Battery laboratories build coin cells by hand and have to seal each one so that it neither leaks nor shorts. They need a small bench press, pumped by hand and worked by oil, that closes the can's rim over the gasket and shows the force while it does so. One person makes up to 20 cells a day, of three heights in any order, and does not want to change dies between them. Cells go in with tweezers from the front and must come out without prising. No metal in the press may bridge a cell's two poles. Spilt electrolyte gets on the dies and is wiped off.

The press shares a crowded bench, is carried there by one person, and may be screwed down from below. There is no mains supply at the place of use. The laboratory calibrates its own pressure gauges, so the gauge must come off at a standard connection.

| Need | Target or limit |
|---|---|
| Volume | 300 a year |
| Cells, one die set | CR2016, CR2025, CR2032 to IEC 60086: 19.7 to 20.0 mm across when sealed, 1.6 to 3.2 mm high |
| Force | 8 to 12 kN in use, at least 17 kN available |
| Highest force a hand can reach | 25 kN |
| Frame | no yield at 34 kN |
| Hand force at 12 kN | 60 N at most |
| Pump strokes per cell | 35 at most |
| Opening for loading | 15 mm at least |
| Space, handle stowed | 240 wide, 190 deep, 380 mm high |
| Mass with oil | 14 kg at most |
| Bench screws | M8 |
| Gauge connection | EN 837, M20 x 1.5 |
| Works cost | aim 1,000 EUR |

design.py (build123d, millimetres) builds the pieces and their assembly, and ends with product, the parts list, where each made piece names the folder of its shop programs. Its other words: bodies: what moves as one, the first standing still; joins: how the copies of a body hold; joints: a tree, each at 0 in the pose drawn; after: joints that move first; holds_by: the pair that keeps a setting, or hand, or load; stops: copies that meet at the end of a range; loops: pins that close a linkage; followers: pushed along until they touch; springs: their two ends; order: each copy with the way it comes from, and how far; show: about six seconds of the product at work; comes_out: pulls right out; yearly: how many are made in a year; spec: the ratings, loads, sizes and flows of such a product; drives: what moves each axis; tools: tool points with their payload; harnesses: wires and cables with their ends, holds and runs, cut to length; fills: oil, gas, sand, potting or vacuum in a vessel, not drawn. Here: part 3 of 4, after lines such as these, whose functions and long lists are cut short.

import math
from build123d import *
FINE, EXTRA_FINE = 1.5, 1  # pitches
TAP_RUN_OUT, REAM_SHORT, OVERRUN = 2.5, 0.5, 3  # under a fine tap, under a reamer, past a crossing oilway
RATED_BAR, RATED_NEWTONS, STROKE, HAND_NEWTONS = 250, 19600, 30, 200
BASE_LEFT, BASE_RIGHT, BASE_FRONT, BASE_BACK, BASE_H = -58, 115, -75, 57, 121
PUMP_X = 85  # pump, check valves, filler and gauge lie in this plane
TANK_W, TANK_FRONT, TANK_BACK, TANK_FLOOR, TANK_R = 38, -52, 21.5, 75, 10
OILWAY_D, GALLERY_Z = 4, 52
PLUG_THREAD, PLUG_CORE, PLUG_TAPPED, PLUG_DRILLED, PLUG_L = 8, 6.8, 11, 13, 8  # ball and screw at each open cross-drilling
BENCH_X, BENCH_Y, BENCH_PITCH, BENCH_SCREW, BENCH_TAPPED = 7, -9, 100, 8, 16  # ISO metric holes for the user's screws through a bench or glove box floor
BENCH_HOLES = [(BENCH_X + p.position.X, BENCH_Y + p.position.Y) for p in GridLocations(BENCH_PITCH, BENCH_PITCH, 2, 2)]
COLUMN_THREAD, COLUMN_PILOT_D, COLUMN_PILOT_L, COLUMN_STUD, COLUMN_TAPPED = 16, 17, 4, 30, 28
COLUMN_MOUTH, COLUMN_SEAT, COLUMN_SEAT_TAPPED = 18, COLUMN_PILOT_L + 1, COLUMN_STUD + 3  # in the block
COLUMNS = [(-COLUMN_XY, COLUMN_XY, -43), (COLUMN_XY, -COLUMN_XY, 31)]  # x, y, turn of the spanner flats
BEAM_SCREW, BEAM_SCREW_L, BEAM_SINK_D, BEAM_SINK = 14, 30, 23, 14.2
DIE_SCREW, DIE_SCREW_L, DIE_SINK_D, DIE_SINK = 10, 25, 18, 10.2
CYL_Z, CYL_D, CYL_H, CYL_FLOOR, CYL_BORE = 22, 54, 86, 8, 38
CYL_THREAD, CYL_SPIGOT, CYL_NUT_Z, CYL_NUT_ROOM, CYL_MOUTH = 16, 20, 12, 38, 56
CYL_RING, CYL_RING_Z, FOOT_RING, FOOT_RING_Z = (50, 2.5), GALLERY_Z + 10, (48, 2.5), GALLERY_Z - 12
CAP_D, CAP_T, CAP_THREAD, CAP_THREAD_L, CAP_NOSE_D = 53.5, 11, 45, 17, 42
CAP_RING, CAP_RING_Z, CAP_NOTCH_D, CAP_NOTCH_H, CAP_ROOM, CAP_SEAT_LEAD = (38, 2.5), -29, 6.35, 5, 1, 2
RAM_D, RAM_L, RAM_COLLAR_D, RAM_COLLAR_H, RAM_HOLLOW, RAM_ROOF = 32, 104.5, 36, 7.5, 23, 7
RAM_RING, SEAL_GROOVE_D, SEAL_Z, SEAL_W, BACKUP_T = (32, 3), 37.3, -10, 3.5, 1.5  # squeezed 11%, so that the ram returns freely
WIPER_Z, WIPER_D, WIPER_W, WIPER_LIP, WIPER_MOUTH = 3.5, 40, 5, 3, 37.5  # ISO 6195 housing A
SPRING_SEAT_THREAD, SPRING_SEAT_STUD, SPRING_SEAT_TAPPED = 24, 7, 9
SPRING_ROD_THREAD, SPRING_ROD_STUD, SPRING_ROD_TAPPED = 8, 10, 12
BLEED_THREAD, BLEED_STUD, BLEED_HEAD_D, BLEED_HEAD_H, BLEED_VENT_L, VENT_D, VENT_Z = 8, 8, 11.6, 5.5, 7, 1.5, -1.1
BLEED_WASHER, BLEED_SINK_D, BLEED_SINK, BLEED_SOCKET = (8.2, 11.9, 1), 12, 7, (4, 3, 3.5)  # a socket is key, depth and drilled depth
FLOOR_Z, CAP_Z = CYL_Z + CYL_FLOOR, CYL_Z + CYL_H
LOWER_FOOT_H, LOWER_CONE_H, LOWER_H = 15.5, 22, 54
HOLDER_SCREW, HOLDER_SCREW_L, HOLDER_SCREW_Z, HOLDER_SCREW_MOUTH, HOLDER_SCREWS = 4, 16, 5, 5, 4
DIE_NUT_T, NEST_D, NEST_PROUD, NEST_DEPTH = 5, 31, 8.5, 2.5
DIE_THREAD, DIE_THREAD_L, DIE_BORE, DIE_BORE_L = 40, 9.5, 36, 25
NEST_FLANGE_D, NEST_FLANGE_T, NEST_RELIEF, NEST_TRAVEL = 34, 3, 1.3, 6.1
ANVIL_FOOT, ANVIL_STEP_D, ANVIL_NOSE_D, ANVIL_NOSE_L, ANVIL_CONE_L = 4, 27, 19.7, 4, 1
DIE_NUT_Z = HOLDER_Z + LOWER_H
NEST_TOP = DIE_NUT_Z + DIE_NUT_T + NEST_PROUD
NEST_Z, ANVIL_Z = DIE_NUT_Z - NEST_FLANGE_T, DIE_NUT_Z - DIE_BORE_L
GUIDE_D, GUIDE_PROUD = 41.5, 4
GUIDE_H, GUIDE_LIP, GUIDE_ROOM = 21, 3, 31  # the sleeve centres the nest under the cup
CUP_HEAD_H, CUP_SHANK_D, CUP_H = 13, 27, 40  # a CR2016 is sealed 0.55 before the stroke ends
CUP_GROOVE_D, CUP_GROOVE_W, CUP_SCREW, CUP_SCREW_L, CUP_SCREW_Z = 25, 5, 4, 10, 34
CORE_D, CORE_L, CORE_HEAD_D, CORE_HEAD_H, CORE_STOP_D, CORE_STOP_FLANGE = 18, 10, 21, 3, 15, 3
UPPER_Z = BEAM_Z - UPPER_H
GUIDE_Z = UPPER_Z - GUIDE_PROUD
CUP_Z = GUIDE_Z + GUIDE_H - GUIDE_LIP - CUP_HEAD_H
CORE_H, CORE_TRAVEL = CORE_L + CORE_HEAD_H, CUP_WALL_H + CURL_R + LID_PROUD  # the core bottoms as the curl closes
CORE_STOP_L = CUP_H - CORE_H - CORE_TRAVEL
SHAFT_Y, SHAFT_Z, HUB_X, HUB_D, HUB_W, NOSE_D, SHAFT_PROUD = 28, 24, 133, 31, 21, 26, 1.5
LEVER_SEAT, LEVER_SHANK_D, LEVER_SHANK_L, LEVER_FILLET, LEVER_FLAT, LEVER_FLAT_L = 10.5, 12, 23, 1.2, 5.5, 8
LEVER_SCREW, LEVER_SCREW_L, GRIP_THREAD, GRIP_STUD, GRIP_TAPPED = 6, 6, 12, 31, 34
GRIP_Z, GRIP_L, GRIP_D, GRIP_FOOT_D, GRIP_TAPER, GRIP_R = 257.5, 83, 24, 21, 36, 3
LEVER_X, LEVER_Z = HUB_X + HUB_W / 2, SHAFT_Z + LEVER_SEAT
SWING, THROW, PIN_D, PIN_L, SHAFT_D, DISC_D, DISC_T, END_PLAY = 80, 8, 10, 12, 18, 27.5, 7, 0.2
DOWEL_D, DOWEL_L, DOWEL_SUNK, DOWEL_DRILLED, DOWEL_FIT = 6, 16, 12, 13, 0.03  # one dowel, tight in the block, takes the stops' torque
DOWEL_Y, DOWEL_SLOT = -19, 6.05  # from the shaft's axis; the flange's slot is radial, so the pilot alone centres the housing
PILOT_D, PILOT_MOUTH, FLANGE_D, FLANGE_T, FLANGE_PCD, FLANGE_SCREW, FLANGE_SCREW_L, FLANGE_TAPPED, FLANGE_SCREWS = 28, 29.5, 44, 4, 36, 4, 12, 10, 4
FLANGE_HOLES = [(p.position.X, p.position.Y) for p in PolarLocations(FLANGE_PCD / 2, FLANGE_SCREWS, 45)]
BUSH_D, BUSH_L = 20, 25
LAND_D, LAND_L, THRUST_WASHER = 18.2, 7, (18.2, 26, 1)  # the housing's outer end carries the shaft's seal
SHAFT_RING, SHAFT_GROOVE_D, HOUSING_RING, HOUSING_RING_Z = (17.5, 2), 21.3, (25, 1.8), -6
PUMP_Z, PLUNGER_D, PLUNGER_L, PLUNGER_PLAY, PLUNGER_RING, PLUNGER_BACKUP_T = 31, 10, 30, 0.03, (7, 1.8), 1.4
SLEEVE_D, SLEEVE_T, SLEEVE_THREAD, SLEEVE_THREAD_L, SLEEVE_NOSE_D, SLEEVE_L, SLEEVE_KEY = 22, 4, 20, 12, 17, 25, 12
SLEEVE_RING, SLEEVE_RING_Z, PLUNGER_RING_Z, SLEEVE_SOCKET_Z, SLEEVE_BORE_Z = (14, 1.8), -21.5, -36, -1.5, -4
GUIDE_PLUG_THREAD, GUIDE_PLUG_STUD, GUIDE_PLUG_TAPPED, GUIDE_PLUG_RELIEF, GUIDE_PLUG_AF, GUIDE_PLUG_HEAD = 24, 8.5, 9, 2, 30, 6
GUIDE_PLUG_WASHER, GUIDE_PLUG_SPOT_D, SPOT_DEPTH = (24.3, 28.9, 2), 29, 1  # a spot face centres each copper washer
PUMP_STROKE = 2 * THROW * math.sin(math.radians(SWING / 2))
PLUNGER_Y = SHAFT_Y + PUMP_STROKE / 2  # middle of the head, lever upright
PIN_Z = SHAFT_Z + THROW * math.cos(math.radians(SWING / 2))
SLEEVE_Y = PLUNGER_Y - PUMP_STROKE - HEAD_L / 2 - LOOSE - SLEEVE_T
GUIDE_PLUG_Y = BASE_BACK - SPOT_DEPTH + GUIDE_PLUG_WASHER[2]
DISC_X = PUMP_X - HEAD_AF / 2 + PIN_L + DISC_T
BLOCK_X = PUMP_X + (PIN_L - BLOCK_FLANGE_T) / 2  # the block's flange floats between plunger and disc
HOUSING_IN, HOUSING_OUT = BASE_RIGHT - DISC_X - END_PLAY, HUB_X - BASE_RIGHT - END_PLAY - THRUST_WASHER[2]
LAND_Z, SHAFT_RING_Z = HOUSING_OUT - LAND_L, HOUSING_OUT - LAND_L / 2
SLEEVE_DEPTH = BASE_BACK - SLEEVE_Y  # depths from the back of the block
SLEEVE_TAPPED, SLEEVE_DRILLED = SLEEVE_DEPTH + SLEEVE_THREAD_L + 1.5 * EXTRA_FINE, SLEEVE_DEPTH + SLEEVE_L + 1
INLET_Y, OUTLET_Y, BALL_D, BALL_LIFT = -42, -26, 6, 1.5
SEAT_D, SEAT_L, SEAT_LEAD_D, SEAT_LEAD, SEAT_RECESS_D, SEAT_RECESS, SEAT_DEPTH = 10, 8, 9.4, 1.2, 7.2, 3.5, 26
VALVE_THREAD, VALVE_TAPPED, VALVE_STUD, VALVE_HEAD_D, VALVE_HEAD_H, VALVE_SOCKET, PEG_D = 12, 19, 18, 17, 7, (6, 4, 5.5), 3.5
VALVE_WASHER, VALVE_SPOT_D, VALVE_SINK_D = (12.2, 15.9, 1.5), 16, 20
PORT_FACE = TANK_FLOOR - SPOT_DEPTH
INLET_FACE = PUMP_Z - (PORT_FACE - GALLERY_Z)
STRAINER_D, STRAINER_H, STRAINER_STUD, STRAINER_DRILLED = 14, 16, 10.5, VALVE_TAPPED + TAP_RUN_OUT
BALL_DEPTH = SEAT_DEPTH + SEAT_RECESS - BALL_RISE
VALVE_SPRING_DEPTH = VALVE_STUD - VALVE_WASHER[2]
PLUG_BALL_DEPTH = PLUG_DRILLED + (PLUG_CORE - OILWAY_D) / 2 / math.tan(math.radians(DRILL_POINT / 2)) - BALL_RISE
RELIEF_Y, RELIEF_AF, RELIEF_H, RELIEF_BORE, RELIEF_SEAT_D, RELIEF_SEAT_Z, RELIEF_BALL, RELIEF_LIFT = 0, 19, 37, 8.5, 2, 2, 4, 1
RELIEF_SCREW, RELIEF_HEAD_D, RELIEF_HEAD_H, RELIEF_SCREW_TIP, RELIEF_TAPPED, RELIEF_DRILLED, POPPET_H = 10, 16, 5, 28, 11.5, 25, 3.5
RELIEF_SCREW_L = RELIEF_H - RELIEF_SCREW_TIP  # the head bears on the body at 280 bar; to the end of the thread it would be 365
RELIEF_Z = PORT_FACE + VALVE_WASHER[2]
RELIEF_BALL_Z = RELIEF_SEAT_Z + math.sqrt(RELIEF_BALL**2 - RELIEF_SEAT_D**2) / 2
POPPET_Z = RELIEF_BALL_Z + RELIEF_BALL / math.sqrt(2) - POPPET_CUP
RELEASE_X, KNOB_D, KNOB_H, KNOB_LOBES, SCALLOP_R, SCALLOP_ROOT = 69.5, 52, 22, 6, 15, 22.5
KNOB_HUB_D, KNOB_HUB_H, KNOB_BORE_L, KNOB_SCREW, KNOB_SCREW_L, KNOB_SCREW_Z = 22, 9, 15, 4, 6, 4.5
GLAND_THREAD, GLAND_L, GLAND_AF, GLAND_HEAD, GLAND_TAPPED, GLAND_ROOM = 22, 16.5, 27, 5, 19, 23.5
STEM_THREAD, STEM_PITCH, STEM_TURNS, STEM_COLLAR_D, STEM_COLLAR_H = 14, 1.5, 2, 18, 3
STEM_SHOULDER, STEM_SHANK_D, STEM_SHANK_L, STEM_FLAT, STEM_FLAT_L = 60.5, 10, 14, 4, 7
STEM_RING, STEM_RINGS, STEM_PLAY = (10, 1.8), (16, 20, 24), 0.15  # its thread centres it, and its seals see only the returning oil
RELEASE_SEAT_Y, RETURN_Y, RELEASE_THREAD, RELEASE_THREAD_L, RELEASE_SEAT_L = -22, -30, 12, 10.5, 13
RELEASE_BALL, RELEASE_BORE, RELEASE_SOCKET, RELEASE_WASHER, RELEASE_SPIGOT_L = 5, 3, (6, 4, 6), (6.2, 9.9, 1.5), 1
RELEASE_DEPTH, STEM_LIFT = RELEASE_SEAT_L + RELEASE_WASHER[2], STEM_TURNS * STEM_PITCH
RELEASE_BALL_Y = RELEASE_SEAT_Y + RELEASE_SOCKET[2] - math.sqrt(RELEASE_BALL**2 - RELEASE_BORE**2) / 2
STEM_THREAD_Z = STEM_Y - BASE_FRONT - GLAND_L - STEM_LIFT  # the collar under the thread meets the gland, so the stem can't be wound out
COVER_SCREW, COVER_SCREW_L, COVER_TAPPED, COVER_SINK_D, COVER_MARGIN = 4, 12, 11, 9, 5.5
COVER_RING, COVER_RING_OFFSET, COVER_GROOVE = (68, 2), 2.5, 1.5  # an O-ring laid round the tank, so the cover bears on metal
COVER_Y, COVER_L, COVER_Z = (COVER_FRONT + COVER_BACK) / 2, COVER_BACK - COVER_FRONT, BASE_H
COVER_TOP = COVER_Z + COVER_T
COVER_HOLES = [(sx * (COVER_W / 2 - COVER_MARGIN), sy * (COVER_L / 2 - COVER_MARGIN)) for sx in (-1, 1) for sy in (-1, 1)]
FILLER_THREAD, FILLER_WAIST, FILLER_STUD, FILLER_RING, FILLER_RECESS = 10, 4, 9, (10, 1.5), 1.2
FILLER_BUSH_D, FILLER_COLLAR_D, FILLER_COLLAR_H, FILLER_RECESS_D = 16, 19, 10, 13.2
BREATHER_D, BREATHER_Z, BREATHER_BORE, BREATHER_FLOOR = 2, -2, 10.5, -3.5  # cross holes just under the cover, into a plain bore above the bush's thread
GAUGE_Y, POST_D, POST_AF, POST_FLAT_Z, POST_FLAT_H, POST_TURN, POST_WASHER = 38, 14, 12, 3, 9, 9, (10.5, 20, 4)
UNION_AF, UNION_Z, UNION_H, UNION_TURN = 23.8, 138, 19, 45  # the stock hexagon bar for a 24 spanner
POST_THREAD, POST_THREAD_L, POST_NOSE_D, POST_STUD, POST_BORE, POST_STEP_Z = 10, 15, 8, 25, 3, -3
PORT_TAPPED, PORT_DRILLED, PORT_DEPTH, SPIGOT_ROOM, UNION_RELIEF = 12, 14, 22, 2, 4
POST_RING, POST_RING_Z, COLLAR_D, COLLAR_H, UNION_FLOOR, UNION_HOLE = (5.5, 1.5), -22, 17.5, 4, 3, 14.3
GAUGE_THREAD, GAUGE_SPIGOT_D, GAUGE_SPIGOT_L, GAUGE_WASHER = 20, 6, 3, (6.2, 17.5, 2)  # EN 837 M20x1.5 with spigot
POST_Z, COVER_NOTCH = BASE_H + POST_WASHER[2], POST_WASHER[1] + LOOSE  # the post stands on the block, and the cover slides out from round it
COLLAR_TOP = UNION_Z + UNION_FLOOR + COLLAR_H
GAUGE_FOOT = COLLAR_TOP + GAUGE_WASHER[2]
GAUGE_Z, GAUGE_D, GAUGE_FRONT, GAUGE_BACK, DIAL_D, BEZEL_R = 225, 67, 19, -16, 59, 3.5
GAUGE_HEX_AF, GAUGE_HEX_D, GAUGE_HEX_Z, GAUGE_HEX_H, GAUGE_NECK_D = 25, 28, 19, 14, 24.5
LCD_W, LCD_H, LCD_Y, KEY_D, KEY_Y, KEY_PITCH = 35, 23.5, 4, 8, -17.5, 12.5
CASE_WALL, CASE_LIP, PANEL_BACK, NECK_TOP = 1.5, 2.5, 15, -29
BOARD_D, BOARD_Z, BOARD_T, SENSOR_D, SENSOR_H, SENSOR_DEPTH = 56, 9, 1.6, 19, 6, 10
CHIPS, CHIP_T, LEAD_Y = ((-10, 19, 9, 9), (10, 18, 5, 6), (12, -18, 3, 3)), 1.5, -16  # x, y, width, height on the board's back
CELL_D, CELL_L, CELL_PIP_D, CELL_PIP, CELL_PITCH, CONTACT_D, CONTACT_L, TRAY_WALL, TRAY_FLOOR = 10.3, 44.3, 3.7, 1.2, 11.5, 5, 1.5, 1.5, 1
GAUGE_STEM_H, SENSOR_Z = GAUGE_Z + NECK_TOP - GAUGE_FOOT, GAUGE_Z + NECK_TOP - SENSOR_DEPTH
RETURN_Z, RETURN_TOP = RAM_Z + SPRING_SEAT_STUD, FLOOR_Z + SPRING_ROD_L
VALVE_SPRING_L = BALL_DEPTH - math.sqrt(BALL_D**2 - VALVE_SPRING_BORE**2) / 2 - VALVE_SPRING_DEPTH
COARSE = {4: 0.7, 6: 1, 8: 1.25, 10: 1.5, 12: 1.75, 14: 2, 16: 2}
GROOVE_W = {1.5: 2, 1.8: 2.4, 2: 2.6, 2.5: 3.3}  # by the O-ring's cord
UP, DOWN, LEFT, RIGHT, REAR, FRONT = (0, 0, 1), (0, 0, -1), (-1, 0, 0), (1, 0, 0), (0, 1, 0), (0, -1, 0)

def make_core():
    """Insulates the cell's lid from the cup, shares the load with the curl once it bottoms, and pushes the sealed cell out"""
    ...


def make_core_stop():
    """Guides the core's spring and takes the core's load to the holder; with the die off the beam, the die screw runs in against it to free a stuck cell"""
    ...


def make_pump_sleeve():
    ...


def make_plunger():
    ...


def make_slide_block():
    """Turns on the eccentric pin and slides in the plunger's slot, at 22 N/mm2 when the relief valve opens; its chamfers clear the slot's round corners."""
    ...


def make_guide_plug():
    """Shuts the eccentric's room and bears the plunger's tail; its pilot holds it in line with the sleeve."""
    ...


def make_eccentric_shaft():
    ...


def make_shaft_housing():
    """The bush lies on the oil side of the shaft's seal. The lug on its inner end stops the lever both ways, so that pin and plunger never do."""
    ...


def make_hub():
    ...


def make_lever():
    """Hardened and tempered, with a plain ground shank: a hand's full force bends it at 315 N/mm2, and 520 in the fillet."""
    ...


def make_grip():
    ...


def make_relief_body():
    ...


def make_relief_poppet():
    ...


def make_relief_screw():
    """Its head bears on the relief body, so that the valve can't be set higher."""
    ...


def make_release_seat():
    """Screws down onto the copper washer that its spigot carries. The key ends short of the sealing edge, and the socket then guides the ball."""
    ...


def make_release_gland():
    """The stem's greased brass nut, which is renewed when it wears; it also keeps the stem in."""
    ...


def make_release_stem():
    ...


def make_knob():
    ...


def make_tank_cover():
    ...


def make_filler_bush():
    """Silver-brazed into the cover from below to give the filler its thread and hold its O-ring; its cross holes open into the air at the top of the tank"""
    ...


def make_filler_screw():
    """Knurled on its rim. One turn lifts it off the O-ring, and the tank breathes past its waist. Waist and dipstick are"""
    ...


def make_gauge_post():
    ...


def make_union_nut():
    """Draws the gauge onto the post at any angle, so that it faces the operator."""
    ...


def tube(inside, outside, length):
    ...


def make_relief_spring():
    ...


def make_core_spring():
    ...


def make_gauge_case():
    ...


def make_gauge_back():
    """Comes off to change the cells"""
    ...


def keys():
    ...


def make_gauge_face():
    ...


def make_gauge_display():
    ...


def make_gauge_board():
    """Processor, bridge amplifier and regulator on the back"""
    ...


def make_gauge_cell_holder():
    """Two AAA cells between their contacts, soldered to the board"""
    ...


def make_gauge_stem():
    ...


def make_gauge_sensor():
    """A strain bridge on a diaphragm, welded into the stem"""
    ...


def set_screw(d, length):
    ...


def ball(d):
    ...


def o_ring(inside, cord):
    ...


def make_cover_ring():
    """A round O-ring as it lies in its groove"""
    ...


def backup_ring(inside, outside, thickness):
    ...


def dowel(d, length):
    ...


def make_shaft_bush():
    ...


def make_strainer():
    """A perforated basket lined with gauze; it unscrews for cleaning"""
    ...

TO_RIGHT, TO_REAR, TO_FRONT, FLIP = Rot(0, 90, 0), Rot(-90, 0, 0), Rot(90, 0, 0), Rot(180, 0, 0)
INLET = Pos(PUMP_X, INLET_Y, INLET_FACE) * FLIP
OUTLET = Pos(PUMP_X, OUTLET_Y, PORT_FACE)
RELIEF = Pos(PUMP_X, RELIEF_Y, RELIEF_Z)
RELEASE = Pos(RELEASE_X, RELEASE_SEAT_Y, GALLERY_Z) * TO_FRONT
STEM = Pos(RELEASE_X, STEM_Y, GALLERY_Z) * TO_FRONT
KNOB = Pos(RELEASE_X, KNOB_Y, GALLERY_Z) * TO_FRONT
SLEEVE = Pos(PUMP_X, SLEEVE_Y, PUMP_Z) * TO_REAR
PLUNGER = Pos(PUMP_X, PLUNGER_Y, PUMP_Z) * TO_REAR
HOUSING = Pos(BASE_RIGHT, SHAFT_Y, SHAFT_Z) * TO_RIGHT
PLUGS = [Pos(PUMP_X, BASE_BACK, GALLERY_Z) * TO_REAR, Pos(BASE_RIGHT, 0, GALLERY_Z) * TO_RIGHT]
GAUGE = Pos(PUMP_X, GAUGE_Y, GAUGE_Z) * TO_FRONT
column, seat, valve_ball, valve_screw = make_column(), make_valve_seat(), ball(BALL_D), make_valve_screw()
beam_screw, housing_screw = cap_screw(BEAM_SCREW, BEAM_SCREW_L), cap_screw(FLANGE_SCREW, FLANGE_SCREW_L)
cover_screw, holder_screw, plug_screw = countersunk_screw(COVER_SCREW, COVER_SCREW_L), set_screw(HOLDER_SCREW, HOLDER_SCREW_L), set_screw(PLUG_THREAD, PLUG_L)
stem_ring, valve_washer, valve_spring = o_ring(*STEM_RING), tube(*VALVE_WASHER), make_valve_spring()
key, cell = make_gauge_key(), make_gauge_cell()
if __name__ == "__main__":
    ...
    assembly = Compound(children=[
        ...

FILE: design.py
        Pos(0, 0, CUP_Z) * make_core(),  # Core-1
        Pos(0, 0, CUP_Z + CORE_H) * make_core_spring(),  # Core spring-1
        Pos(0, 0, CUP_Z + CUP_H - CORE_STOP_L) * make_core_stop(),  # Core stop-1

        SLEEVE * make_pump_sleeve(),  # Pump sleeve-1
        SLEEVE * Pos(0, 0, SLEEVE_RING_Z) * o_ring(*SLEEVE_RING),  # Sleeve O-ring-1
        PLUNGER * make_plunger(),  # Plunger-1
        PLUNGER * Pos(0, 0, PLUNGER_RING_Z) * o_ring(*PLUNGER_RING),  # Plunger O-ring-1
        PLUNGER * Pos(0, 0, PLUNGER_RING_Z + GROOVE_W[PLUNGER_RING[1]] / 2) * backup_ring(PLUNGER_RING[0], PLUNGER_D, PLUNGER_BACKUP_T),  # Plunger backup ring-1
        Pos(BLOCK_X, PLUNGER_Y, PIN_Z) * TO_RIGHT * make_slide_block(),  # Slide block-1
        Pos(PUMP_X, BASE_BACK - SPOT_DEPTH, PUMP_Z) * TO_REAR * tube(*GUIDE_PLUG_WASHER),  # Guide plug washer-1
        Pos(PUMP_X, GUIDE_PLUG_Y, PUMP_Z) * TO_REAR * make_guide_plug(),  # Guide plug-1
        Pos(DISC_X, SHAFT_Y, SHAFT_Z) * TO_RIGHT * make_eccentric_shaft(),  # Eccentric shaft-1
        HOUSING * make_shaft_housing(),  # Shaft housing-1
        HOUSING * Pos(0, 0, LAND_Z) * make_shaft_bush(),  # Shaft bush-1
        HOUSING * Pos(0, 0, HOUSING_OUT) * tube(*THRUST_WASHER),  # Thrust washer-1
        HOUSING * Pos(0, 0, SHAFT_RING_Z) * o_ring(*SHAFT_RING),  # Shaft O-ring-1
        HOUSING * Pos(0, 0, HOUSING_RING_Z) * o_ring(*HOUSING_RING),  # Housing O-ring-1
        *[HOUSING * Pos(u, v, FLANGE_T) * housing_screw for u, v in FLANGE_HOLES],  # Housing screw
        HOUSING * Pos(0, DOWEL_Y, -DOWEL_SUNK) * dowel(DOWEL_D, DOWEL_L),  # Housing dowel-1
        Pos(HUB_X, SHAFT_Y, SHAFT_Z) * TO_RIGHT * make_hub(),  # Hub-1
        Pos(LEVER_X, SHAFT_Y, LEVER_Z) * make_lever(),  # Lever-1
        Pos(LEVER_X + LEVER_FLAT + LEVER_SCREW_L, SHAFT_Y, SHAFT_Z) * TO_RIGHT * set_screw(LEVER_SCREW, LEVER_SCREW_L),  # Lever screw-1
        Pos(LEVER_X, SHAFT_Y, GRIP_Z) * make_grip(),  # Grip-1

        *[place * Pos(0, 0, -SEAT_DEPTH) * seat for place in (INLET, OUTLET)],  # Valve seat
        *[place * Pos(0, 0, -BALL_DEPTH) * valve_ball for place in (INLET, OUTLET)],  # Valve ball
        *[place * Pos(0, 0, -VALVE_SPRING_DEPTH - VALVE_SPRING_L) * valve_spring for place in (INLET, OUTLET)],  # Valve spring
        *[place * valve_washer for place in (INLET, OUTLET, Pos(PUMP_X, RELIEF_Y, PORT_FACE))],  # Valve washer
        *[place * Pos(0, 0, VALVE_WASHER[2]) * valve_screw for place in (INLET, OUTLET)],  # Valve screw
        Pos(PUMP_X, INLET_Y, TANK_FLOOR) * make_strainer(),  # Strainer-1
        *[place * Pos(0, 0, -PLUG_BALL_DEPTH) * valve_ball for place in PLUGS],  # Plug ball
        *[place * Pos(0, 0, PLUG_L + BALL_D / 2 - PLUG_BALL_DEPTH) * plug_screw for place in PLUGS],  # Plug screw
        RELIEF * make_relief_body(),  # Relief body-1
        RELIEF * Pos(0, 0, RELIEF_BALL_Z) * ball(RELIEF_BALL),  # Relief ball-1
        RELIEF * Pos(0, 0, POPPET_Z) * make_relief_poppet(),  # Relief poppet-1
        RELIEF * Pos(0, 0, POPPET_Z + POPPET_H) * make_relief_spring(),  # Relief spring-1
        RELIEF * Pos(0, 0, RELIEF_H) * make_relief_screw(),  # Relief screw-1
        RELEASE * Pos(0, 0, -RELEASE_DEPTH) * tube(*RELEASE_WASHER),  # Release washer-1
        RELEASE * make_release_seat(),  # Release seat-1
        Pos(RELEASE_X, RELEASE_BALL_Y, GALLERY_Z) * ball(RELEASE_BALL),  # Release ball-1
        STEM * make_release_stem(),  # Release stem-1
        Pos(RELEASE_X, BASE_FRONT, GALLERY_Z) * TO_FRONT * make_release_gland(),  # Release gland-1
        *[STEM * Pos(0, 0, z) * stem_ring for z in STEM_RINGS],  # Stem O-ring
        KNOB * make_knob(),  # Knob-1

        KNOB * Pos(0, -STEM_FLAT - KNOB_SCREW_L, KNOB_SCREW_Z) * TO_FRONT * set_screw(KNOB_SCREW, KNOB_SCREW_L),  # Knob screw-1

        Pos(0, 0, BASE_H - COVER_GROOVE / 2) * make_cover_ring(),  # Cover O-ring-1
        Pos(PUMP_X, COVER_Y, COVER_Z) * make_tank_cover(),  # Tank cover-1
        *[Pos(PUMP_X + x, COVER_Y + y, COVER_TOP) * cover_screw for x, y in COVER_HOLES],  # Cover screw
        Pos(PUMP_X, INLET_Y, COVER_Z) * make_filler_bush(),  # Filler bush-1
        Pos(PUMP_X, INLET_Y, COVER_TOP) * make_filler_screw(),  # Filler screw-1
        Pos(PUMP_X, INLET_Y, COVER_TOP - FILLER_RECESS / 2) * o_ring(*FILLER_RING),  # Filler O-ring-1
        Pos(PUMP_X, GAUGE_Y, BASE_H) * tube(*POST_WASHER),  # Post washer-1
        Pos(PUMP_X, GAUGE_Y, POST_Z) * Rot(0, 0, POST_TURN) * make_gauge_post(),  # Gauge post-1
        Pos(PUMP_X, GAUGE_Y, POST_Z + POST_RING_Z) * o_ring(*POST_RING),  # Post O-ring-1
        Pos(PUMP_X, GAUGE_Y, UNION_Z) * Rot(0, 0, UNION_TURN) * make_union_nut(),  # Union nut-1
        Pos(PUMP_X, GAUGE_Y, COLLAR_TOP) * tube(*GAUGE_WASHER),  # Gauge washer-1
        Pos(PUMP_X, GAUGE_Y, GAUGE_FOOT) * Rot(0, 0, 90) * make_gauge_stem(),  # Gauge stem-1
        Pos(PUMP_X, GAUGE_Y, SENSOR_Z) * make_gauge_sensor(),  # Gauge sensor-1
        GAUGE * make_gauge_case(),  # Gauge case-1
        GAUGE * Pos(0, 0, GAUGE_BACK) * make_gauge_back(),  # Gauge back-1
        GAUGE * Pos(0, 0, PANEL_BACK) * make_gauge_face(),  # Gauge face-1
        GAUGE * Pos(0, LCD_Y, BOARD_Z + BOARD_T) * make_gauge_display(),  # Gauge display-1
        *[GAUGE * Pos(x, y, BOARD_Z + BOARD_T) * key for x, y in keys()],  # Gauge key
        GAUGE * Pos(0, 0, BOARD_Z) * make_gauge_board(),  # Gauge board-1
        GAUGE * Pos(0, 0, BOARD_Z) * FLIP * make_gauge_cell_holder(),  # Gauge cell holder-1
        *[GAUGE * Pos(0, side * CELL_PITCH / 2, BOARD_Z - TRAY_FLOOR - CELL_D / 2) * Rot(0, side * 90, 0) * cell for side in (-1, 1)],  # Gauge cell
    ])


def made(name, material, finish, *threads):
    return {name: {"folder": name.lower().replace(" ", "_"), "material": material, "finish": finish, **({"threads": list(threads)} if threads else {})}}


def male(d, pitch, shoulder, length):
    return {"male": True, "d": d, "pitch": pitch, "from": [0, 0, shoulder + math.copysign(2 * pitch, length)], "to": [0, 0, shoulder + length]}


def female(d, pitch, at, way, depth):
    return {"male": False, "d": d, "pitch": pitch, "from": list(at), "to": [a + w * depth for a, w in zip(at, way)]}


def seal(ring, shore=70):
    """The static ones that hold the pressure are ordered hard."""
    return {"bought": f"ORING {ring[0]:g}x{ring[1]:g}", "material": f"rubber NBR {shore} Shore A"}


def ptfe(*size):
    return {"bought": "split PTFE backup ring {:g} x {:g} x {:g}".format(*size), "material": "PTFE", "finish": "white plastic", "flexible": True}


def copper(size):
    return {"bought": f"copper sealing washer {size[0]:g} x {size[1]:g} x {size[2]:g}", "material": "copper", "finish": "copper"}


def gauge(material, finish, grams, **more):
    return {"bought": "digital pressure gauge 0-40 MPa reading in tons, 3 V 0.01 W, M20x1.5", "material": material, "finish": finish, "grams": grams, **more}


def copies(name, count):
    return [f"{name}-{k + 1}" for k in range(count)]


def put(names, way=None, travel=None, **more):
    return {"put": [names] if isinstance(names, str) else names, **({"from": list(way), "travel": travel} if way else {}), **more}


def on_axis(body, z, x=0, y=0):
    return [body, [x, y, z]]


INLET_BALL_Z, OUTLET_BALL_Z = INLET_FACE + BALL_DEPTH, PORT_FACE - BALL_DEPTH
GAUGE_COPIES = [*[f"Gauge {part}-1" for part in ("stem", "sensor", "case", "back", "face", "display", "board", "cell holder")], *copies("Gauge key", 3), *copies("Gauge cell", 2)]
SHOWN_STROKES = 5

product = {
    "name": "Manual hydraulic coin cell crimper, 2 t",
    "yearly": 300,
    "pieces": {
        **made("Base", "aluminium 6061-T6", "#3a8fe0 paint",
               *[female(COLUMN_THREAD, COARSE[COLUMN_THREAD], (x, y, BASE_H - COLUMN_SEAT), DOWN, COLUMN_SEAT_TAPPED - COLUMN_SEAT) for x, y, _ in COLUMNS],
               *[female(BENCH_SCREW, COARSE[BENCH_SCREW], (x, y, 0), UP, BENCH_TAPPED) for x, y in BENCH_HOLES],
               female(GUIDE_PLUG_THREAD, EXTRA_FINE, (PUMP_X, BASE_BACK - SPOT_DEPTH, PUMP_Z), FRONT, GUIDE_PLUG_TAPPED - SPOT_DEPTH),
               female(SLEEVE_THREAD, EXTRA_FINE, (PUMP_X, SLEEVE_Y, PUMP_Z), FRONT, SLEEVE_TAPPED - SLEEVE_DEPTH),
               female(VALVE_THREAD, FINE, (PUMP_X, INLET_Y, INLET_FACE), UP, VALVE_TAPPED),
               female(VALVE_THREAD, FINE, (PUMP_X, INLET_Y, TANK_FLOOR), DOWN, SPOT_DEPTH + VALVE_TAPPED),
               *[female(VALVE_THREAD, FINE, (PUMP_X, y, PORT_FACE), DOWN, VALVE_TAPPED) for y in (OUTLET_Y, RELIEF_Y)],
               female(GLAND_THREAD, FINE, (RELEASE_X, BASE_FRONT, GALLERY_Z), REAR, GLAND_TAPPED),
               female(RELEASE_THREAD, EXTRA_FINE, (RELEASE_X, RELEASE_SEAT_Y, GALLERY_Z), REAR, RELEASE_DEPTH - TAP_RUN_OUT),
               female(POST_THREAD, EXTRA_FINE, (PUMP_X, GAUGE_Y, BASE_H), DOWN, PORT_TAPPED)),
        **made("Column", "steel C45", "chrome", male(COLUMN_THREAD, COARSE[COLUMN_THREAD], -COLUMN_PILOT_L, COLUMN_PILOT_L - COLUMN_STUD)),
        **made("Beam", "aluminium 6061-T6", "#dfe2ea anodised aluminium"),
        "Beam screw": {"bought": f"ISO4762 M{BEAM_SCREW}x{BEAM_SCREW_L}", "finish": "chrome"},

        **made("Cylinder", "steel C45", "blackened steel", male(CYL_THREAD, FINE, 0, -CYL_SPIGOT), female(CAP_THREAD, FINE, (0, 0, CYL_H), DOWN, CAP_THREAD_L + CAP_ROOM),
               female(SPRING_ROD_THREAD, COARSE[SPRING_ROD_THREAD], (0, 0, CYL_FLOOR), DOWN, SPRING_ROD_TAPPED)),
        "Cylinder O-ring": seal(CYL_RING, 90),
        "Cylinder foot O-ring": seal(FOOT_RING, 90),
        "Cylinder nut": {"bought": f"ISO4035 M{CYL_THREAD}x{FINE}"},
        **made("Top cap", "ductile iron", "blackened steel", male(CAP_THREAD, FINE, 0, -CAP_THREAD_L)),
        "Cap O-ring": seal(CAP_RING, 90),
        "Cap backup ring": ptfe(CAP_RING[0], CAP_NOSE_D, BACKUP_T),  # above the O-ring, where the cylinder's thin mouth swells off the nose
        "Ram O-ring": seal(RAM_RING),
        "Backup ring": ptfe(RAM_D, SEAL_GROOVE_D, BACKUP_T),
        "Wiper": {"bought": f"rod wiper {RAM_D} x {WIPER_D} x {WIPER_W}", "material": "rubber PU", "finish": "blue rubber"},
        **made("Ram", "steel C45", "chrome", female(SPRING_SEAT_THREAD, EXTRA_FINE, (0, 0, 0), UP, SPRING_SEAT_TAPPED), female(BLEED_THREAD, EXTRA_FINE, (0, 0, RAM_L - BLEED_SINK), DOWN, RAM_ROOF)),
        **made("Spring seat", "steel C45", "blackened steel", male(SPRING_SEAT_THREAD, EXTRA_FINE, 0, SPRING_SEAT_STUD)),
        **made("Spring rod", "steel C45", "blackened steel", male(SPRING_ROD_THREAD, COARSE[SPRING_ROD_THREAD], 0, -SPRING_ROD_STUD)),
        **made("Return spring", "spring steel", "steel"),
        "Bleed washer": copper(BLEED_WASHER),
        **made("Bleed screw", "alloy steel 42CrMo4", "blackened steel", male(BLEED_THREAD, EXTRA_FINE, 0, -BLEED_STUD)),

        **made("Lower holder", "stainless steel 304", "stainless steel", female(DIE_THREAD, FINE, (0, 0, LOWER_H), DOWN, DIE_THREAD_L - FINE)),
        "Holder screw": {"bought": f"ISO4026 M{HOLDER_SCREW}x{HOLDER_SCREW_L}", "finish": "stainless steel"},
        **made("Anvil", "stainless steel 440C", "stainless steel"),
        **made("Nest spring", "stainless steel 304", "stainless steel"),
        **made("Nest", "stainless steel 440C", "stainless steel"),
        **made("Die nut", "stainless steel 303", "stainless steel", male(DIE_THREAD, FINE, 0, -DIE_THREAD_L)),
        **made("Upper holder", "stainless steel 304", "stainless steel"),
        "Die screw": {"bought": f"ISO4762 M{DIE_SCREW}x{DIE_SCREW_L}", "finish": "chrome"},
        **made("Sealing cup", "stainless steel 440C", "stainless steel"),
        "Cup screw": {"bought": f"ISO4026 M{CUP_SCREW}x{CUP_SCREW_L}", "finish": "stainless steel"},
        **made("Guide sleeve", "stainless steel 440C", "stainless steel"),
        **made("Guide spring", "stainless steel 304", "stainless steel"),
        **made("Core", "PEEK", "#c9b99b plastic"),  # its stop presses it with 70 N/mm2 at 2 t, under which PTFE would flow
        **made("Core stop", "stainless steel 303", "stainless steel"),
        **made("Core spring", "stainless steel 304", "stainless steel"),

        **made("Pump sleeve", "alloy steel 42CrMo4", "steel", male(SLEEVE_THREAD, EXTRA_FINE, 0, -SLEEVE_THREAD_L)),
        "Sleeve O-ring": seal(SLEEVE_RING, 90),
        **made("Plunger", "bearing steel 100Cr6", "steel"),
        "Plunger O-ring": seal(PLUNGER_RING),
        "Plunger backup ring": ptfe(PLUNGER_RING[0], PLUNGER_D, PLUNGER_BACKUP_T),
        **made("Slide block", "phosphor bronze", "bronze"),
        **made("Guide plug", "brass C360", "brass", male(GUIDE_PLUG_THREAD, EXTRA_FINE, 0, -GUIDE_PLUG_STUD)),
        "Guide plug washer": copper(GUIDE_PLUG_WASHER),
        **made("Eccentric shaft", "alloy steel 42CrMo4", "steel"),
        **made("Shaft housing", "stainless steel 303", "stainless steel"),
        "Shaft bush": {"bought": f"PTFE-lined plain bush {SHAFT_D} x {BUSH_D} x {BUSH_L}", "material": "phosphor bronze", "finish": "bronze"},
        "Thrust washer": {"bought": f"plastic thrust washer {SHAFT_D} x {THRUST_WASHER[1]} x {THRUST_WASHER[2]}", "material": "acetal (POM)", "finish": "dark grey plastic"},
        "Shaft O-ring": seal(SHAFT_RING),
        "Housing O-ring": seal(HOUSING_RING),
        "Housing screw": {"bought": f"ISO4762 M{FLANGE_SCREW}x{FLANGE_SCREW_L}"},
        "Housing dowel": {"bought": f"ISO2338 {DOWEL_D}x{DOWEL_L}"},
        **made("Hub", "stainless steel 303", "stainless steel"),
        **made("Lever", "alloy steel 42CrMo4", "chrome", male(GRIP_THREAD, COARSE[GRIP_THREAD], GRIP_Z - LEVER_Z, GRIP_STUD)),
        "Lever screw": {"bought": f"ISO4026 M{LEVER_SCREW}x{LEVER_SCREW_L}", "finish": "stainless steel"},
        **made("Grip", "acetal (POM)", "#2e2d33 plastic", female(GRIP_THREAD, COARSE[GRIP_THREAD], (0, 0, 0), UP, GRIP_TAPPED)),

        **made("Valve seat", "alloy steel 42CrMo4", "steel"),
        "Valve ball": {"bought": f"BALL {BALL_D}"},
        **made("Valve spring", "spring steel", "steel"),
        "Valve washer": copper(VALVE_WASHER),
        **made("Valve screw", "steel C45", "zinc steel", male(VALVE_THREAD, FINE, 0, -VALVE_STUD)),
        "Strainer": {"bought": f"screw-in suction strainer M{VALVE_THREAD}x{FINE}, 100 mesh", "material": "brass C360", "finish": "brass", "threads": [male(VALVE_THREAD, FINE, 0, -STRAINER_STUD)]},
        "Plug ball": {"bought": f"BALL {BALL_D}"},
        "Plug screw": {"bought": f"ISO4026 M{PLUG_THREAD}x{PLUG_L}"},
        **made("Relief body", "alloy steel 42CrMo4", "blackened steel", male(VALVE_THREAD, FINE, 0, -VALVE_STUD),
               female(RELIEF_SCREW, COARSE[RELIEF_SCREW], (0, 0, RELIEF_H), DOWN, RELIEF_TAPPED)),
        "Relief ball": {"bought": f"BALL {RELIEF_BALL}"},
        **made("Relief poppet", "alloy steel 42CrMo4", "steel"),
        **made("Relief spring", "spring steel", "steel"),
        **made("Relief screw", "steel C45", "zinc steel", male(RELIEF_SCREW, COARSE[RELIEF_SCREW], 0, -RELIEF_SCREW_L)),
        "Release washer": copper(RELEASE_WASHER),
        **made("Release seat", "alloy steel 42CrMo4", "steel", {"male": True, "d": RELEASE_THREAD, "pitch": EXTRA_FINE, "from": [0, 0, 0], "to": [0, 0, -RELEASE_THREAD_L]}),
        "Release ball": {"bought": f"BALL {RELEASE_BALL}"},
        **made("Release stem", "stainless steel 420", "stainless steel", male(STEM_THREAD, STEM_PITCH, STEM_THREAD_Z, STEM_SHOULDER - STEM_THREAD_Z)),
        **made("Release gland", "brass C360", "brass", male(GLAND_THREAD, FINE, 0, -GLAND_L), female(STEM_THREAD, STEM_PITCH, (0, 0, GLAND_HEAD), DOWN, GLAND_HEAD + GLAND_L)),
        "Stem O-ring": seal(STEM_RING),
        **made("Knob", "aluminium 6061-T6", "aluminium"),
        "Knob screw": {"bought": f"ISO4026 M{KNOB_SCREW}x{KNOB_SCREW_L}"},

        "Cover O-ring": {"bought": "O-ring {:g} x {:g}, laid in its groove".format(*COVER_RING), "material": "rubber NBR", "finish": "black rubber"},
        **made("Tank cover", "stainless steel 304", "stainless steel"),
        **made("Filler bush", "stainless steel 303", "stainless steel", female(FILLER_THREAD, EXTRA_FINE, (0, 0, -FILLER_COLLAR_H), UP, FILLER_COLLAR_H + BREATHER_FLOOR)),
        "Cover screw": {"bought": f"ISO10642 M{COVER_SCREW}x{COVER_SCREW_L}", "finish": "stainless steel"},
        **made("Filler screw", "brass C360", "chrome", male(FILLER_THREAD, EXTRA_FINE, -FILLER_WAIST, -FILLER_STUD)),
        "Filler O-ring": seal(FILLER_RING),
        "Post washer": {"bought": "spacer washer {:g} x {:g} x {:g}".format(*POST_WASHER), "material": "stainless steel 304", "finish": "stainless steel"},
        **made("Gauge post", "stainless steel 303", "stainless steel", male(POST_THREAD, EXTRA_FINE, 0, -POST_THREAD_L)),
        "Post O-ring": seal(POST_RING, 90),
        **made("Union nut", "stainless steel 303", "stainless steel", female(GAUGE_THREAD, FINE, (0, 0, UNION_H), DOWN, UNION_H - UNION_FLOOR - UNION_RELIEF)),
        "Gauge washer": copper(GAUGE_WASHER),
        "Gauge stem": gauge("stainless steel 304", "stainless steel", 140, threads=[male(GAUGE_THREAD, FINE, GAUGE_HEX_Z, -GAUGE_HEX_Z)]),
        "Gauge sensor": gauge("stainless steel 316", "stainless steel", 12),
        "Gauge case": gauge("stainless steel 304", "stainless steel", 75),
        "Gauge back": gauge("ABS", "grey plastic", 6),
        "Gauge face": gauge("PC", "#2b86e6 plastic", 9),
        "Gauge display": gauge("glass", "#4cc596 plastic", 10),
        "Gauge key": gauge("PC", "#f0e8ec plastic", 0.5),
        "Gauge board": gauge("FR4", "green plastic", 8),
        "Gauge cell holder": gauge("ABS", "black plastic", 5),
        "Gauge cell": gauge("steel", "nickel", 11),
    },
    "bodies": {
        "frame": ["Base-1"],
        "lever": ["Eccentric shaft-1", "Hub-1", "Lever-1", "Lever screw-1", "Grip-1"],
        "plunger": ["Plunger-1", "Plunger O-ring-1", "Plunger backup ring-1"],
        "slide block": ["Slide block-1"],
        "ram": ["Ram-1", "Spring seat-1", "Bleed washer-1", "Bleed screw-1", "Lower holder-1", *copies("Holder screw", HOLDER_SCREWS), "Anvil-1", "Nest spring-1", "Die nut-1"],
        "nest": ["Nest-1"],
        "guide sleeve": ["Guide sleeve-1"],
        "core": ["Core-1"],
        "release": ["Release stem-1", *copies("Stem O-ring", len(STEM_RINGS)), "Knob-1", "Knob screw-1"],
        "filler": ["Filler screw-1"],
        "inlet ball": ["Valve ball-1"],
        "outlet ball": ["Valve ball-2"],
        "release ball": ["Release ball-1"],
        "relief": ["Relief ball-1", "Relief poppet-1"],  # the ball lies loose in the poppet's cup
    },
    "joins": [
        *[[name, "Base-1", "press"] for name in (*copies("Valve seat", 2), "Housing dowel-1")],
        ["Shaft bush-1", "Shaft housing-1", "press"],
        ["Filler bush-1", "Tank cover-1", "solder"],  # a silver braze by torch
    ],
    "joints": [
        {"name": "lever", "type": "hinge", "on": "frame", "moves": "lever", "at": [LEVER_X, SHAFT_Y, SHAFT_Z], "axis": RIGHT, "range": [0, SWING], "holds_by": "hand"},
        {"name": "plunger", "type": "slide", "on": "frame", "moves": "plunger", "at": [PUMP_X, PLUNGER_Y, PUMP_Z], "axis": FRONT, "range": [0, PUMP_STROKE]},
        {"name": "slide block", "type": "slide", "on": "plunger", "moves": "slide block", "at": [PUMP_X, PLUNGER_Y, PIN_Z], "axis": UP, "range": [0, SHAFT_Z + THROW - PIN_Z]},
        {"name": "ram", "type": "slide", "on": "frame", "moves": "ram", "at": [0, 0, CAP_Z], "axis": UP, "range": [0, STROKE]},
        {"name": "nest", "type": "slide", "on": "ram", "moves": "nest", "at": [0, 0, DIE_NUT_Z], "axis": DOWN, "range": [0, NEST_TRAVEL]},
        {"name": "guide sleeve", "type": "slide", "on": "frame", "moves": "guide sleeve", "at": [0, 0, UPPER_Z], "axis": UP, "range": [0, GUIDE_PROUD]},
        {"name": "core", "type": "slide", "on": "frame", "moves": "core", "at": [0, 0, CUP_Z], "axis": UP, "range": [0, CORE_TRAVEL]},
        {"name": "release", "type": "screw", "on": "frame", "moves": "release", "at": [RELEASE_X, BASE_FRONT, GALLERY_Z], "axis": FRONT, "pitch": STEM_PITCH, "range": [0, STEM_TURNS * 360]},
        {"name": "filler", "type": "screw", "on": "frame", "moves": "filler", "at": [PUMP_X, INLET_Y, COVER_TOP], "axis": UP, "pitch": EXTRA_FINE, "range": [0, 12 * 360], "comes_out": True},
        {"name": "inlet ball", "type": "slide", "on": "frame", "moves": "inlet ball", "at": [PUMP_X, INLET_Y, INLET_BALL_Z], "axis": DOWN, "range": [0, BALL_LIFT], "holds_by": "load"},
        {"name": "outlet ball", "type": "slide", "on": "frame", "moves": "outlet ball", "at": [PUMP_X, OUTLET_Y, OUTLET_BALL_Z], "axis": UP, "range": [0, BALL_LIFT], "holds_by": "load"},
        {"name": "release ball", "type": "slide", "on": "frame", "moves": "release ball", "at": [RELEASE_X, RELEASE_BALL_Y, GALLERY_Z], "axis": FRONT, "range": [0, STEM_LIFT],
         "after": {"release": STEM_TURNS * 360}, "holds_by": "load"},
        {"name": "relief", "type": "slide", "on": "frame", "moves": "relief", "at": [PUMP_X, RELIEF_Y, RELIEF_Z + RELIEF_BALL_Z], "axis": UP, "range": [0, RELIEF_LIFT], "holds_by": "load"},
    ],
    "loops": [{"between": ["slide block", "lever"], "at": [PUMP_X, PLUNGER_Y, PIN_Z], "axis": RIGHT}],
    "followers": [
        {"joint": "nest", "between": ["Nest-1", "Sealing cup-1"], "toward": -1},
        {"joint": "guide sleeve", "between": ["Guide sleeve-1", "Die nut-1"], "toward": -1},
        {"joint": "core", "between": ["Core-1", "Anvil-1"], "toward": -1},
    ],
    "stops": [
        *[{"joint": "lever", "at": end, "between": ["Eccentric shaft-1", "Shaft housing-1"]} for end in (0, SWING)],
        {"joint": "ram", "at": 0, "between": ["Spring seat-1", "Cylinder-1"]},
        {"joint": "ram", "at": STROKE, "between": ["Ram-1", "Top cap-1"]},
        {"joint": "nest", "at": NEST_TRAVEL, "between": ["Nest-1", "Anvil-1"]},
        {"joint": "core", "at": CORE_TRAVEL, "between": ["Core-1", "Core stop-1"]},
        {"joint": "release", "at": 0, "between": ["Release stem-1", "Release ball-1"]},
        {"joint": "release", "at": STEM_TURNS * 360, "between": ["Release stem-1", "Release gland-1"]},
        {"joint": "filler", "at": 0, "between": ["Filler screw-1", "Tank cover-1"]},
    ],
    "springs": [
        {"copy": "Return spring-1", "from": on_axis("ram", RETURN_Z), "to": on_axis("frame", RETURN_TOP)},
        {"copy": "Nest spring-1", "from": on_axis("ram", ANVIL_Z + ANVIL_FOOT), "to": on_axis("nest", NEST_Z)},
        {"copy": "Guide spring-1", "from": on_axis("guide sleeve", GUIDE_Z + GUIDE_H), "to": on_axis("frame", UPPER_Z + GUIDE_ROOM)},
        {"copy": "Core spring-1", "from": on_axis("core", CUP_Z + CORE_H), "to": on_axis("frame", CUP_Z + CUP_H - CORE_STOP_FLANGE)},
        {"copy": "Valve spring-1", "from": on_axis("frame", INLET_FACE + VALVE_SPRING_DEPTH, PUMP_X, INLET_Y),
         "to": on_axis("inlet ball", INLET_FACE + VALVE_SPRING_DEPTH + VALVE_SPRING_L, PUMP_X, INLET_Y)},
        {"copy": "Valve spring-2", "from": on_axis("frame", PORT_FACE - VALVE_SPRING_DEPTH, PUMP_X, OUTLET_Y),
         "to": on_axis("outlet ball", PORT_FACE - VALVE_SPRING_DEPTH - VALVE_SPRING_L, PUMP_X, OUTLET_Y)},
        {"copy": "Relief spring-1", "from": on_axis("relief", RELIEF_Z + POPPET_Z + POPPET_H, PUMP_X, RELIEF_Y), "to": on_axis("frame", RELIEF_Z + RELIEF_SCREW_TIP, PUMP_X, RELIEF_Y)},
    ],
    # The hand pump feeds the ram's 804 mm2 at 250 bar, one stroke a second; the outlet ball holds the load, and the relief valve opens at 280 bar
    "drives": [{"joint": "ram", "by": ["Cylinder-1", "Ram-1"], "rated": RATED_NEWTONS, "peak": 22000, "speed": 1, "brake": False}],
    "tools": [{"on": "Anvil-1", "at": [0, 0, NEST_TOP - NEST_DEPTH], "payload_kg": 0.003}],  # one CR2032 cell
    "fills": [{"in": "Base-1", "of": "mineral oil", "litres": 0.125}],  # 0.072 in the tank at the dipstick's groove, the rest in cylinder, pump and oilways
    # The only supply is the gauge's own: two AAA cells, 3 V and 3 mA, in a holder soldered to its board. The ON key switches it; the board feeds the display and the sensor's bridge
    # Its lead comes fitted inside the bought gauge
    "harnesses": [{
        "name": "Gauge sensor lead", "after": "Gauge sensor-1",
        "ends": {"sensor": {"on": "Gauge sensor-1", "by": "lead", "at": [PUMP_X, GAUGE_Y + 3, SENSOR_Z + SENSOR_H], "out": UP, "row": RIGHT, "pitch": 2},
                 "board": {"on": "Gauge board-1", "by": "lead", "at": [PUMP_X, GAUGE_Y - BOARD_Z, GAUGE_Z + LEAD_Y], "out": REAR, "row": RIGHT, "pitch": 2}},
        "runs": [["sensor", 25, "board"]],
        "wires": [[net, f"sensor.{k + 1}", f"board.{k + 1}", f"AWG30 {colour}", 0.001] for k, (net, colour) in enumerate((("E+", "red"), ("S+", "green"), ("S-", "white"), ("E-", "black")))],
    }],
    # Each valve seat is coined with its ball once fitted, and the shaft's cross hole is taped while its O-ring goes over it
    # Thread-locking compound secures pump sleeve, spring seat, spring rod, release gland, grip, housing screws and the screws of relief valve, lever and knob
    # The relief valve is tried against the gauge, its screw tight, before the cover goes on, and gets another spring if it opens outside 260 to 300 bar; beam screws and die screw get their last turn with the dies closed
    "order": [
        {"group": "cover", "steps": [put("Tank cover-1"), put("Filler bush-1", DOWN, 10)]},
        put("Base-1"),
        put("Plug ball-1", REAR, 25), put("Plug screw-1", REAR, 20), put("Plug ball-2", RIGHT, 25), put("Plug screw-2", RIGHT, 20),
        put("Valve seat-1", DOWN, 55), put("Valve seat-2", UP, 90),
        put("Valve ball-1", DOWN, 55), put("Valve spring-1", DOWN, 50), put("Valve washer-1", DOWN, 25), put("Valve screw-1", DOWN, 45),
        put("Valve ball-2", UP, 90), put("Valve spring-2", UP, 85), put(["Valve washer-2", "Valve washer-3"], UP, 65), put("Valve screw-2", UP, 80),
        put("Strainer-1", UP, 70),
        {"group": "relief valve", "steps": [put("Relief body-1"), put("Relief ball-1", UP, 45), put("Relief poppet-1", UP, 40), put("Relief spring-1", UP, 35),
                                            put("Relief screw-1", UP, 15)]},
        put("@relief valve", UP, 75),
        {"group": "pump sleeve", "steps": [put("Pump sleeve-1"), put("Sleeve O-ring-1", FRONT, 15)]},
        put("@pump sleeve", REAR, 85),

        {"group": "plunger", "steps": [put("Plunger-1"), put("Plunger backup ring-1", FRONT, 15), put("Plunger O-ring-1", FRONT, 15), put("Slide block-1", RIGHT, 15)]},
        put("@plunger", REAR, 75),
        put("Guide plug washer-1", REAR, 10), put("Guide plug-1", REAR, 25),
        put("Housing dowel-1", RIGHT, 20), put("Eccentric shaft-1", RIGHT, 45),
        {"group": "shaft housing", "steps": [put("Shaft housing-1"), put("Shaft bush-1", LEFT, 40), put("Shaft O-ring-1", RIGHT, 10), put("Housing O-ring-1", LEFT, 25)]},
        put("@shaft housing", RIGHT, 65),
        put(copies("Housing screw", FLANGE_SCREWS), RIGHT, 20),
        {"group": "cylinder", "steps": [
            put("Cylinder-1"),
            {"group": "ram", "steps": [put("Ram-1"), put("Spring rod-1", DOWN, 100), put("Return spring-1", DOWN, 105), put("Spring seat-1", DOWN, 25)]},
            put("@ram", UP, 95), put("Bleed washer-1", UP, 15), put("Bleed screw-1", UP, 20),
            {"group": "top cap", "steps": [put("Top cap-1"), put("Backup ring-1", UP, 30), put("Ram O-ring-1", UP, 30), put("Wiper-1", UP, 15),
                                           put("Cap backup ring-1", DOWN, 25), put("Cap O-ring-1", DOWN, 25)]},
            put("@top cap", UP, 85), put("Cylinder O-ring-1", DOWN, 65), put("Cylinder foot O-ring-1", DOWN, 50)]},
        put("@cylinder", UP, 130),
        put("Cylinder nut-1", DOWN, 20),
        {"group": "release seat", "steps": [put("Release seat-1"), put("Release washer-1", REAR, 10)]},
        put("@release seat", FRONT, 75), put("Release ball-1", FRONT, 65),
        {"group": "release stem", "steps": [put("Release stem-1"), put("Stem O-ring-3", REAR, 30), put("Stem O-ring-2", REAR, 25), put("Stem O-ring-1", REAR, 20), put("Release gland-1", FRONT, 45)]},
        put("@release stem", FRONT, 60),
        put("Knob-1", FRONT, 25), put("Knob screw-1", DOWN, 15),
        put("Post washer-1", UP, 20),
        {"group": "gauge post", "steps": [put("Gauge post-1"), put("Union nut-1", DOWN, 65), put("Post O-ring-1", DOWN, 10)]},
        put("@gauge post", UP, 35),
        put("Gauge washer-1", UP, 20),
        put(GAUGE_COPIES, UP, 25),
        put("Thrust washer-1", RIGHT, 30), put("Hub-1", RIGHT, 30), put("Lever-1", UP, 35), put("Lever screw-1", RIGHT, 15), put("Grip-1", UP, 40),
        put("Cover O-ring-1", UP, 10), put("@cover", path=[[0, 0, FILLER_COLLAR_H + 2], [0, -130, 0]]), put(copies("Cover screw", len(COVER_HOLES)), UP, 20),
        put("Filler O-ring-1", UP, 10), put("Filler screw-1", UP, 30),
        {"group": "lower die", "steps": [put("Lower holder-1"), put("Anvil-1", UP, 30), put("Nest spring-1", UP, 35), put("Nest-1", UP, 25), put("Die nut-1", UP, 30)]},
        put("@lower die", UP, 30),
        put("Holder screw-1", RIGHT, 20), put("Holder screw-2", REAR, 20), put("Holder screw-3", LEFT, 20), put("Holder screw-4", FRONT, 20),
        put(copies("Column", 2), UP, 40),
        {"group": "upper die", "steps": [put("Sealing cup-1"), put("Guide sleeve-1", UP, 50), put("Core-1", UP, 45), put("Core spring-1", UP, 35), put("Core stop-1", UP, 30),
                                         put("Guide spring-1", UP, 30), put("Upper holder-1", UP, 50), put("Cup screw-1", REAR, 15)]},
        put("Beam-1", UP, 30), put(copies("Beam screw", 2), UP, 50),
        put("@upper die", path=[[0, 0, -3], [0, -110, 0]]),
        put("Die screw-1", UP, 40),
    ],
    "show": [
        {"move": {"filler": 360}, "seconds": 0.6},
        *[move for k in range(1, SHOWN_STROKES + 1) for move in (
            {"move": {"lever": SWING, "ram": STROKE * k / SHOWN_STROKES, "outlet ball": BALL_LIFT, "inlet ball": 0}, "seconds": 0.5},
            {"move": {"lever": 0, "outlet ball": 0, "inlet ball": BALL_LIFT}, "seconds": 0.35})],
        {"move": {"release": STEM_TURNS * 360, "release ball": STEM_LIFT, "inlet ball": 0}, "seconds": 0.7},
        {"move": {"ram": 0}, "seconds": 1},
        {"move": {"release": 0, "release ball": 0, "filler": 0}, "seconds": 0.6},
    ],
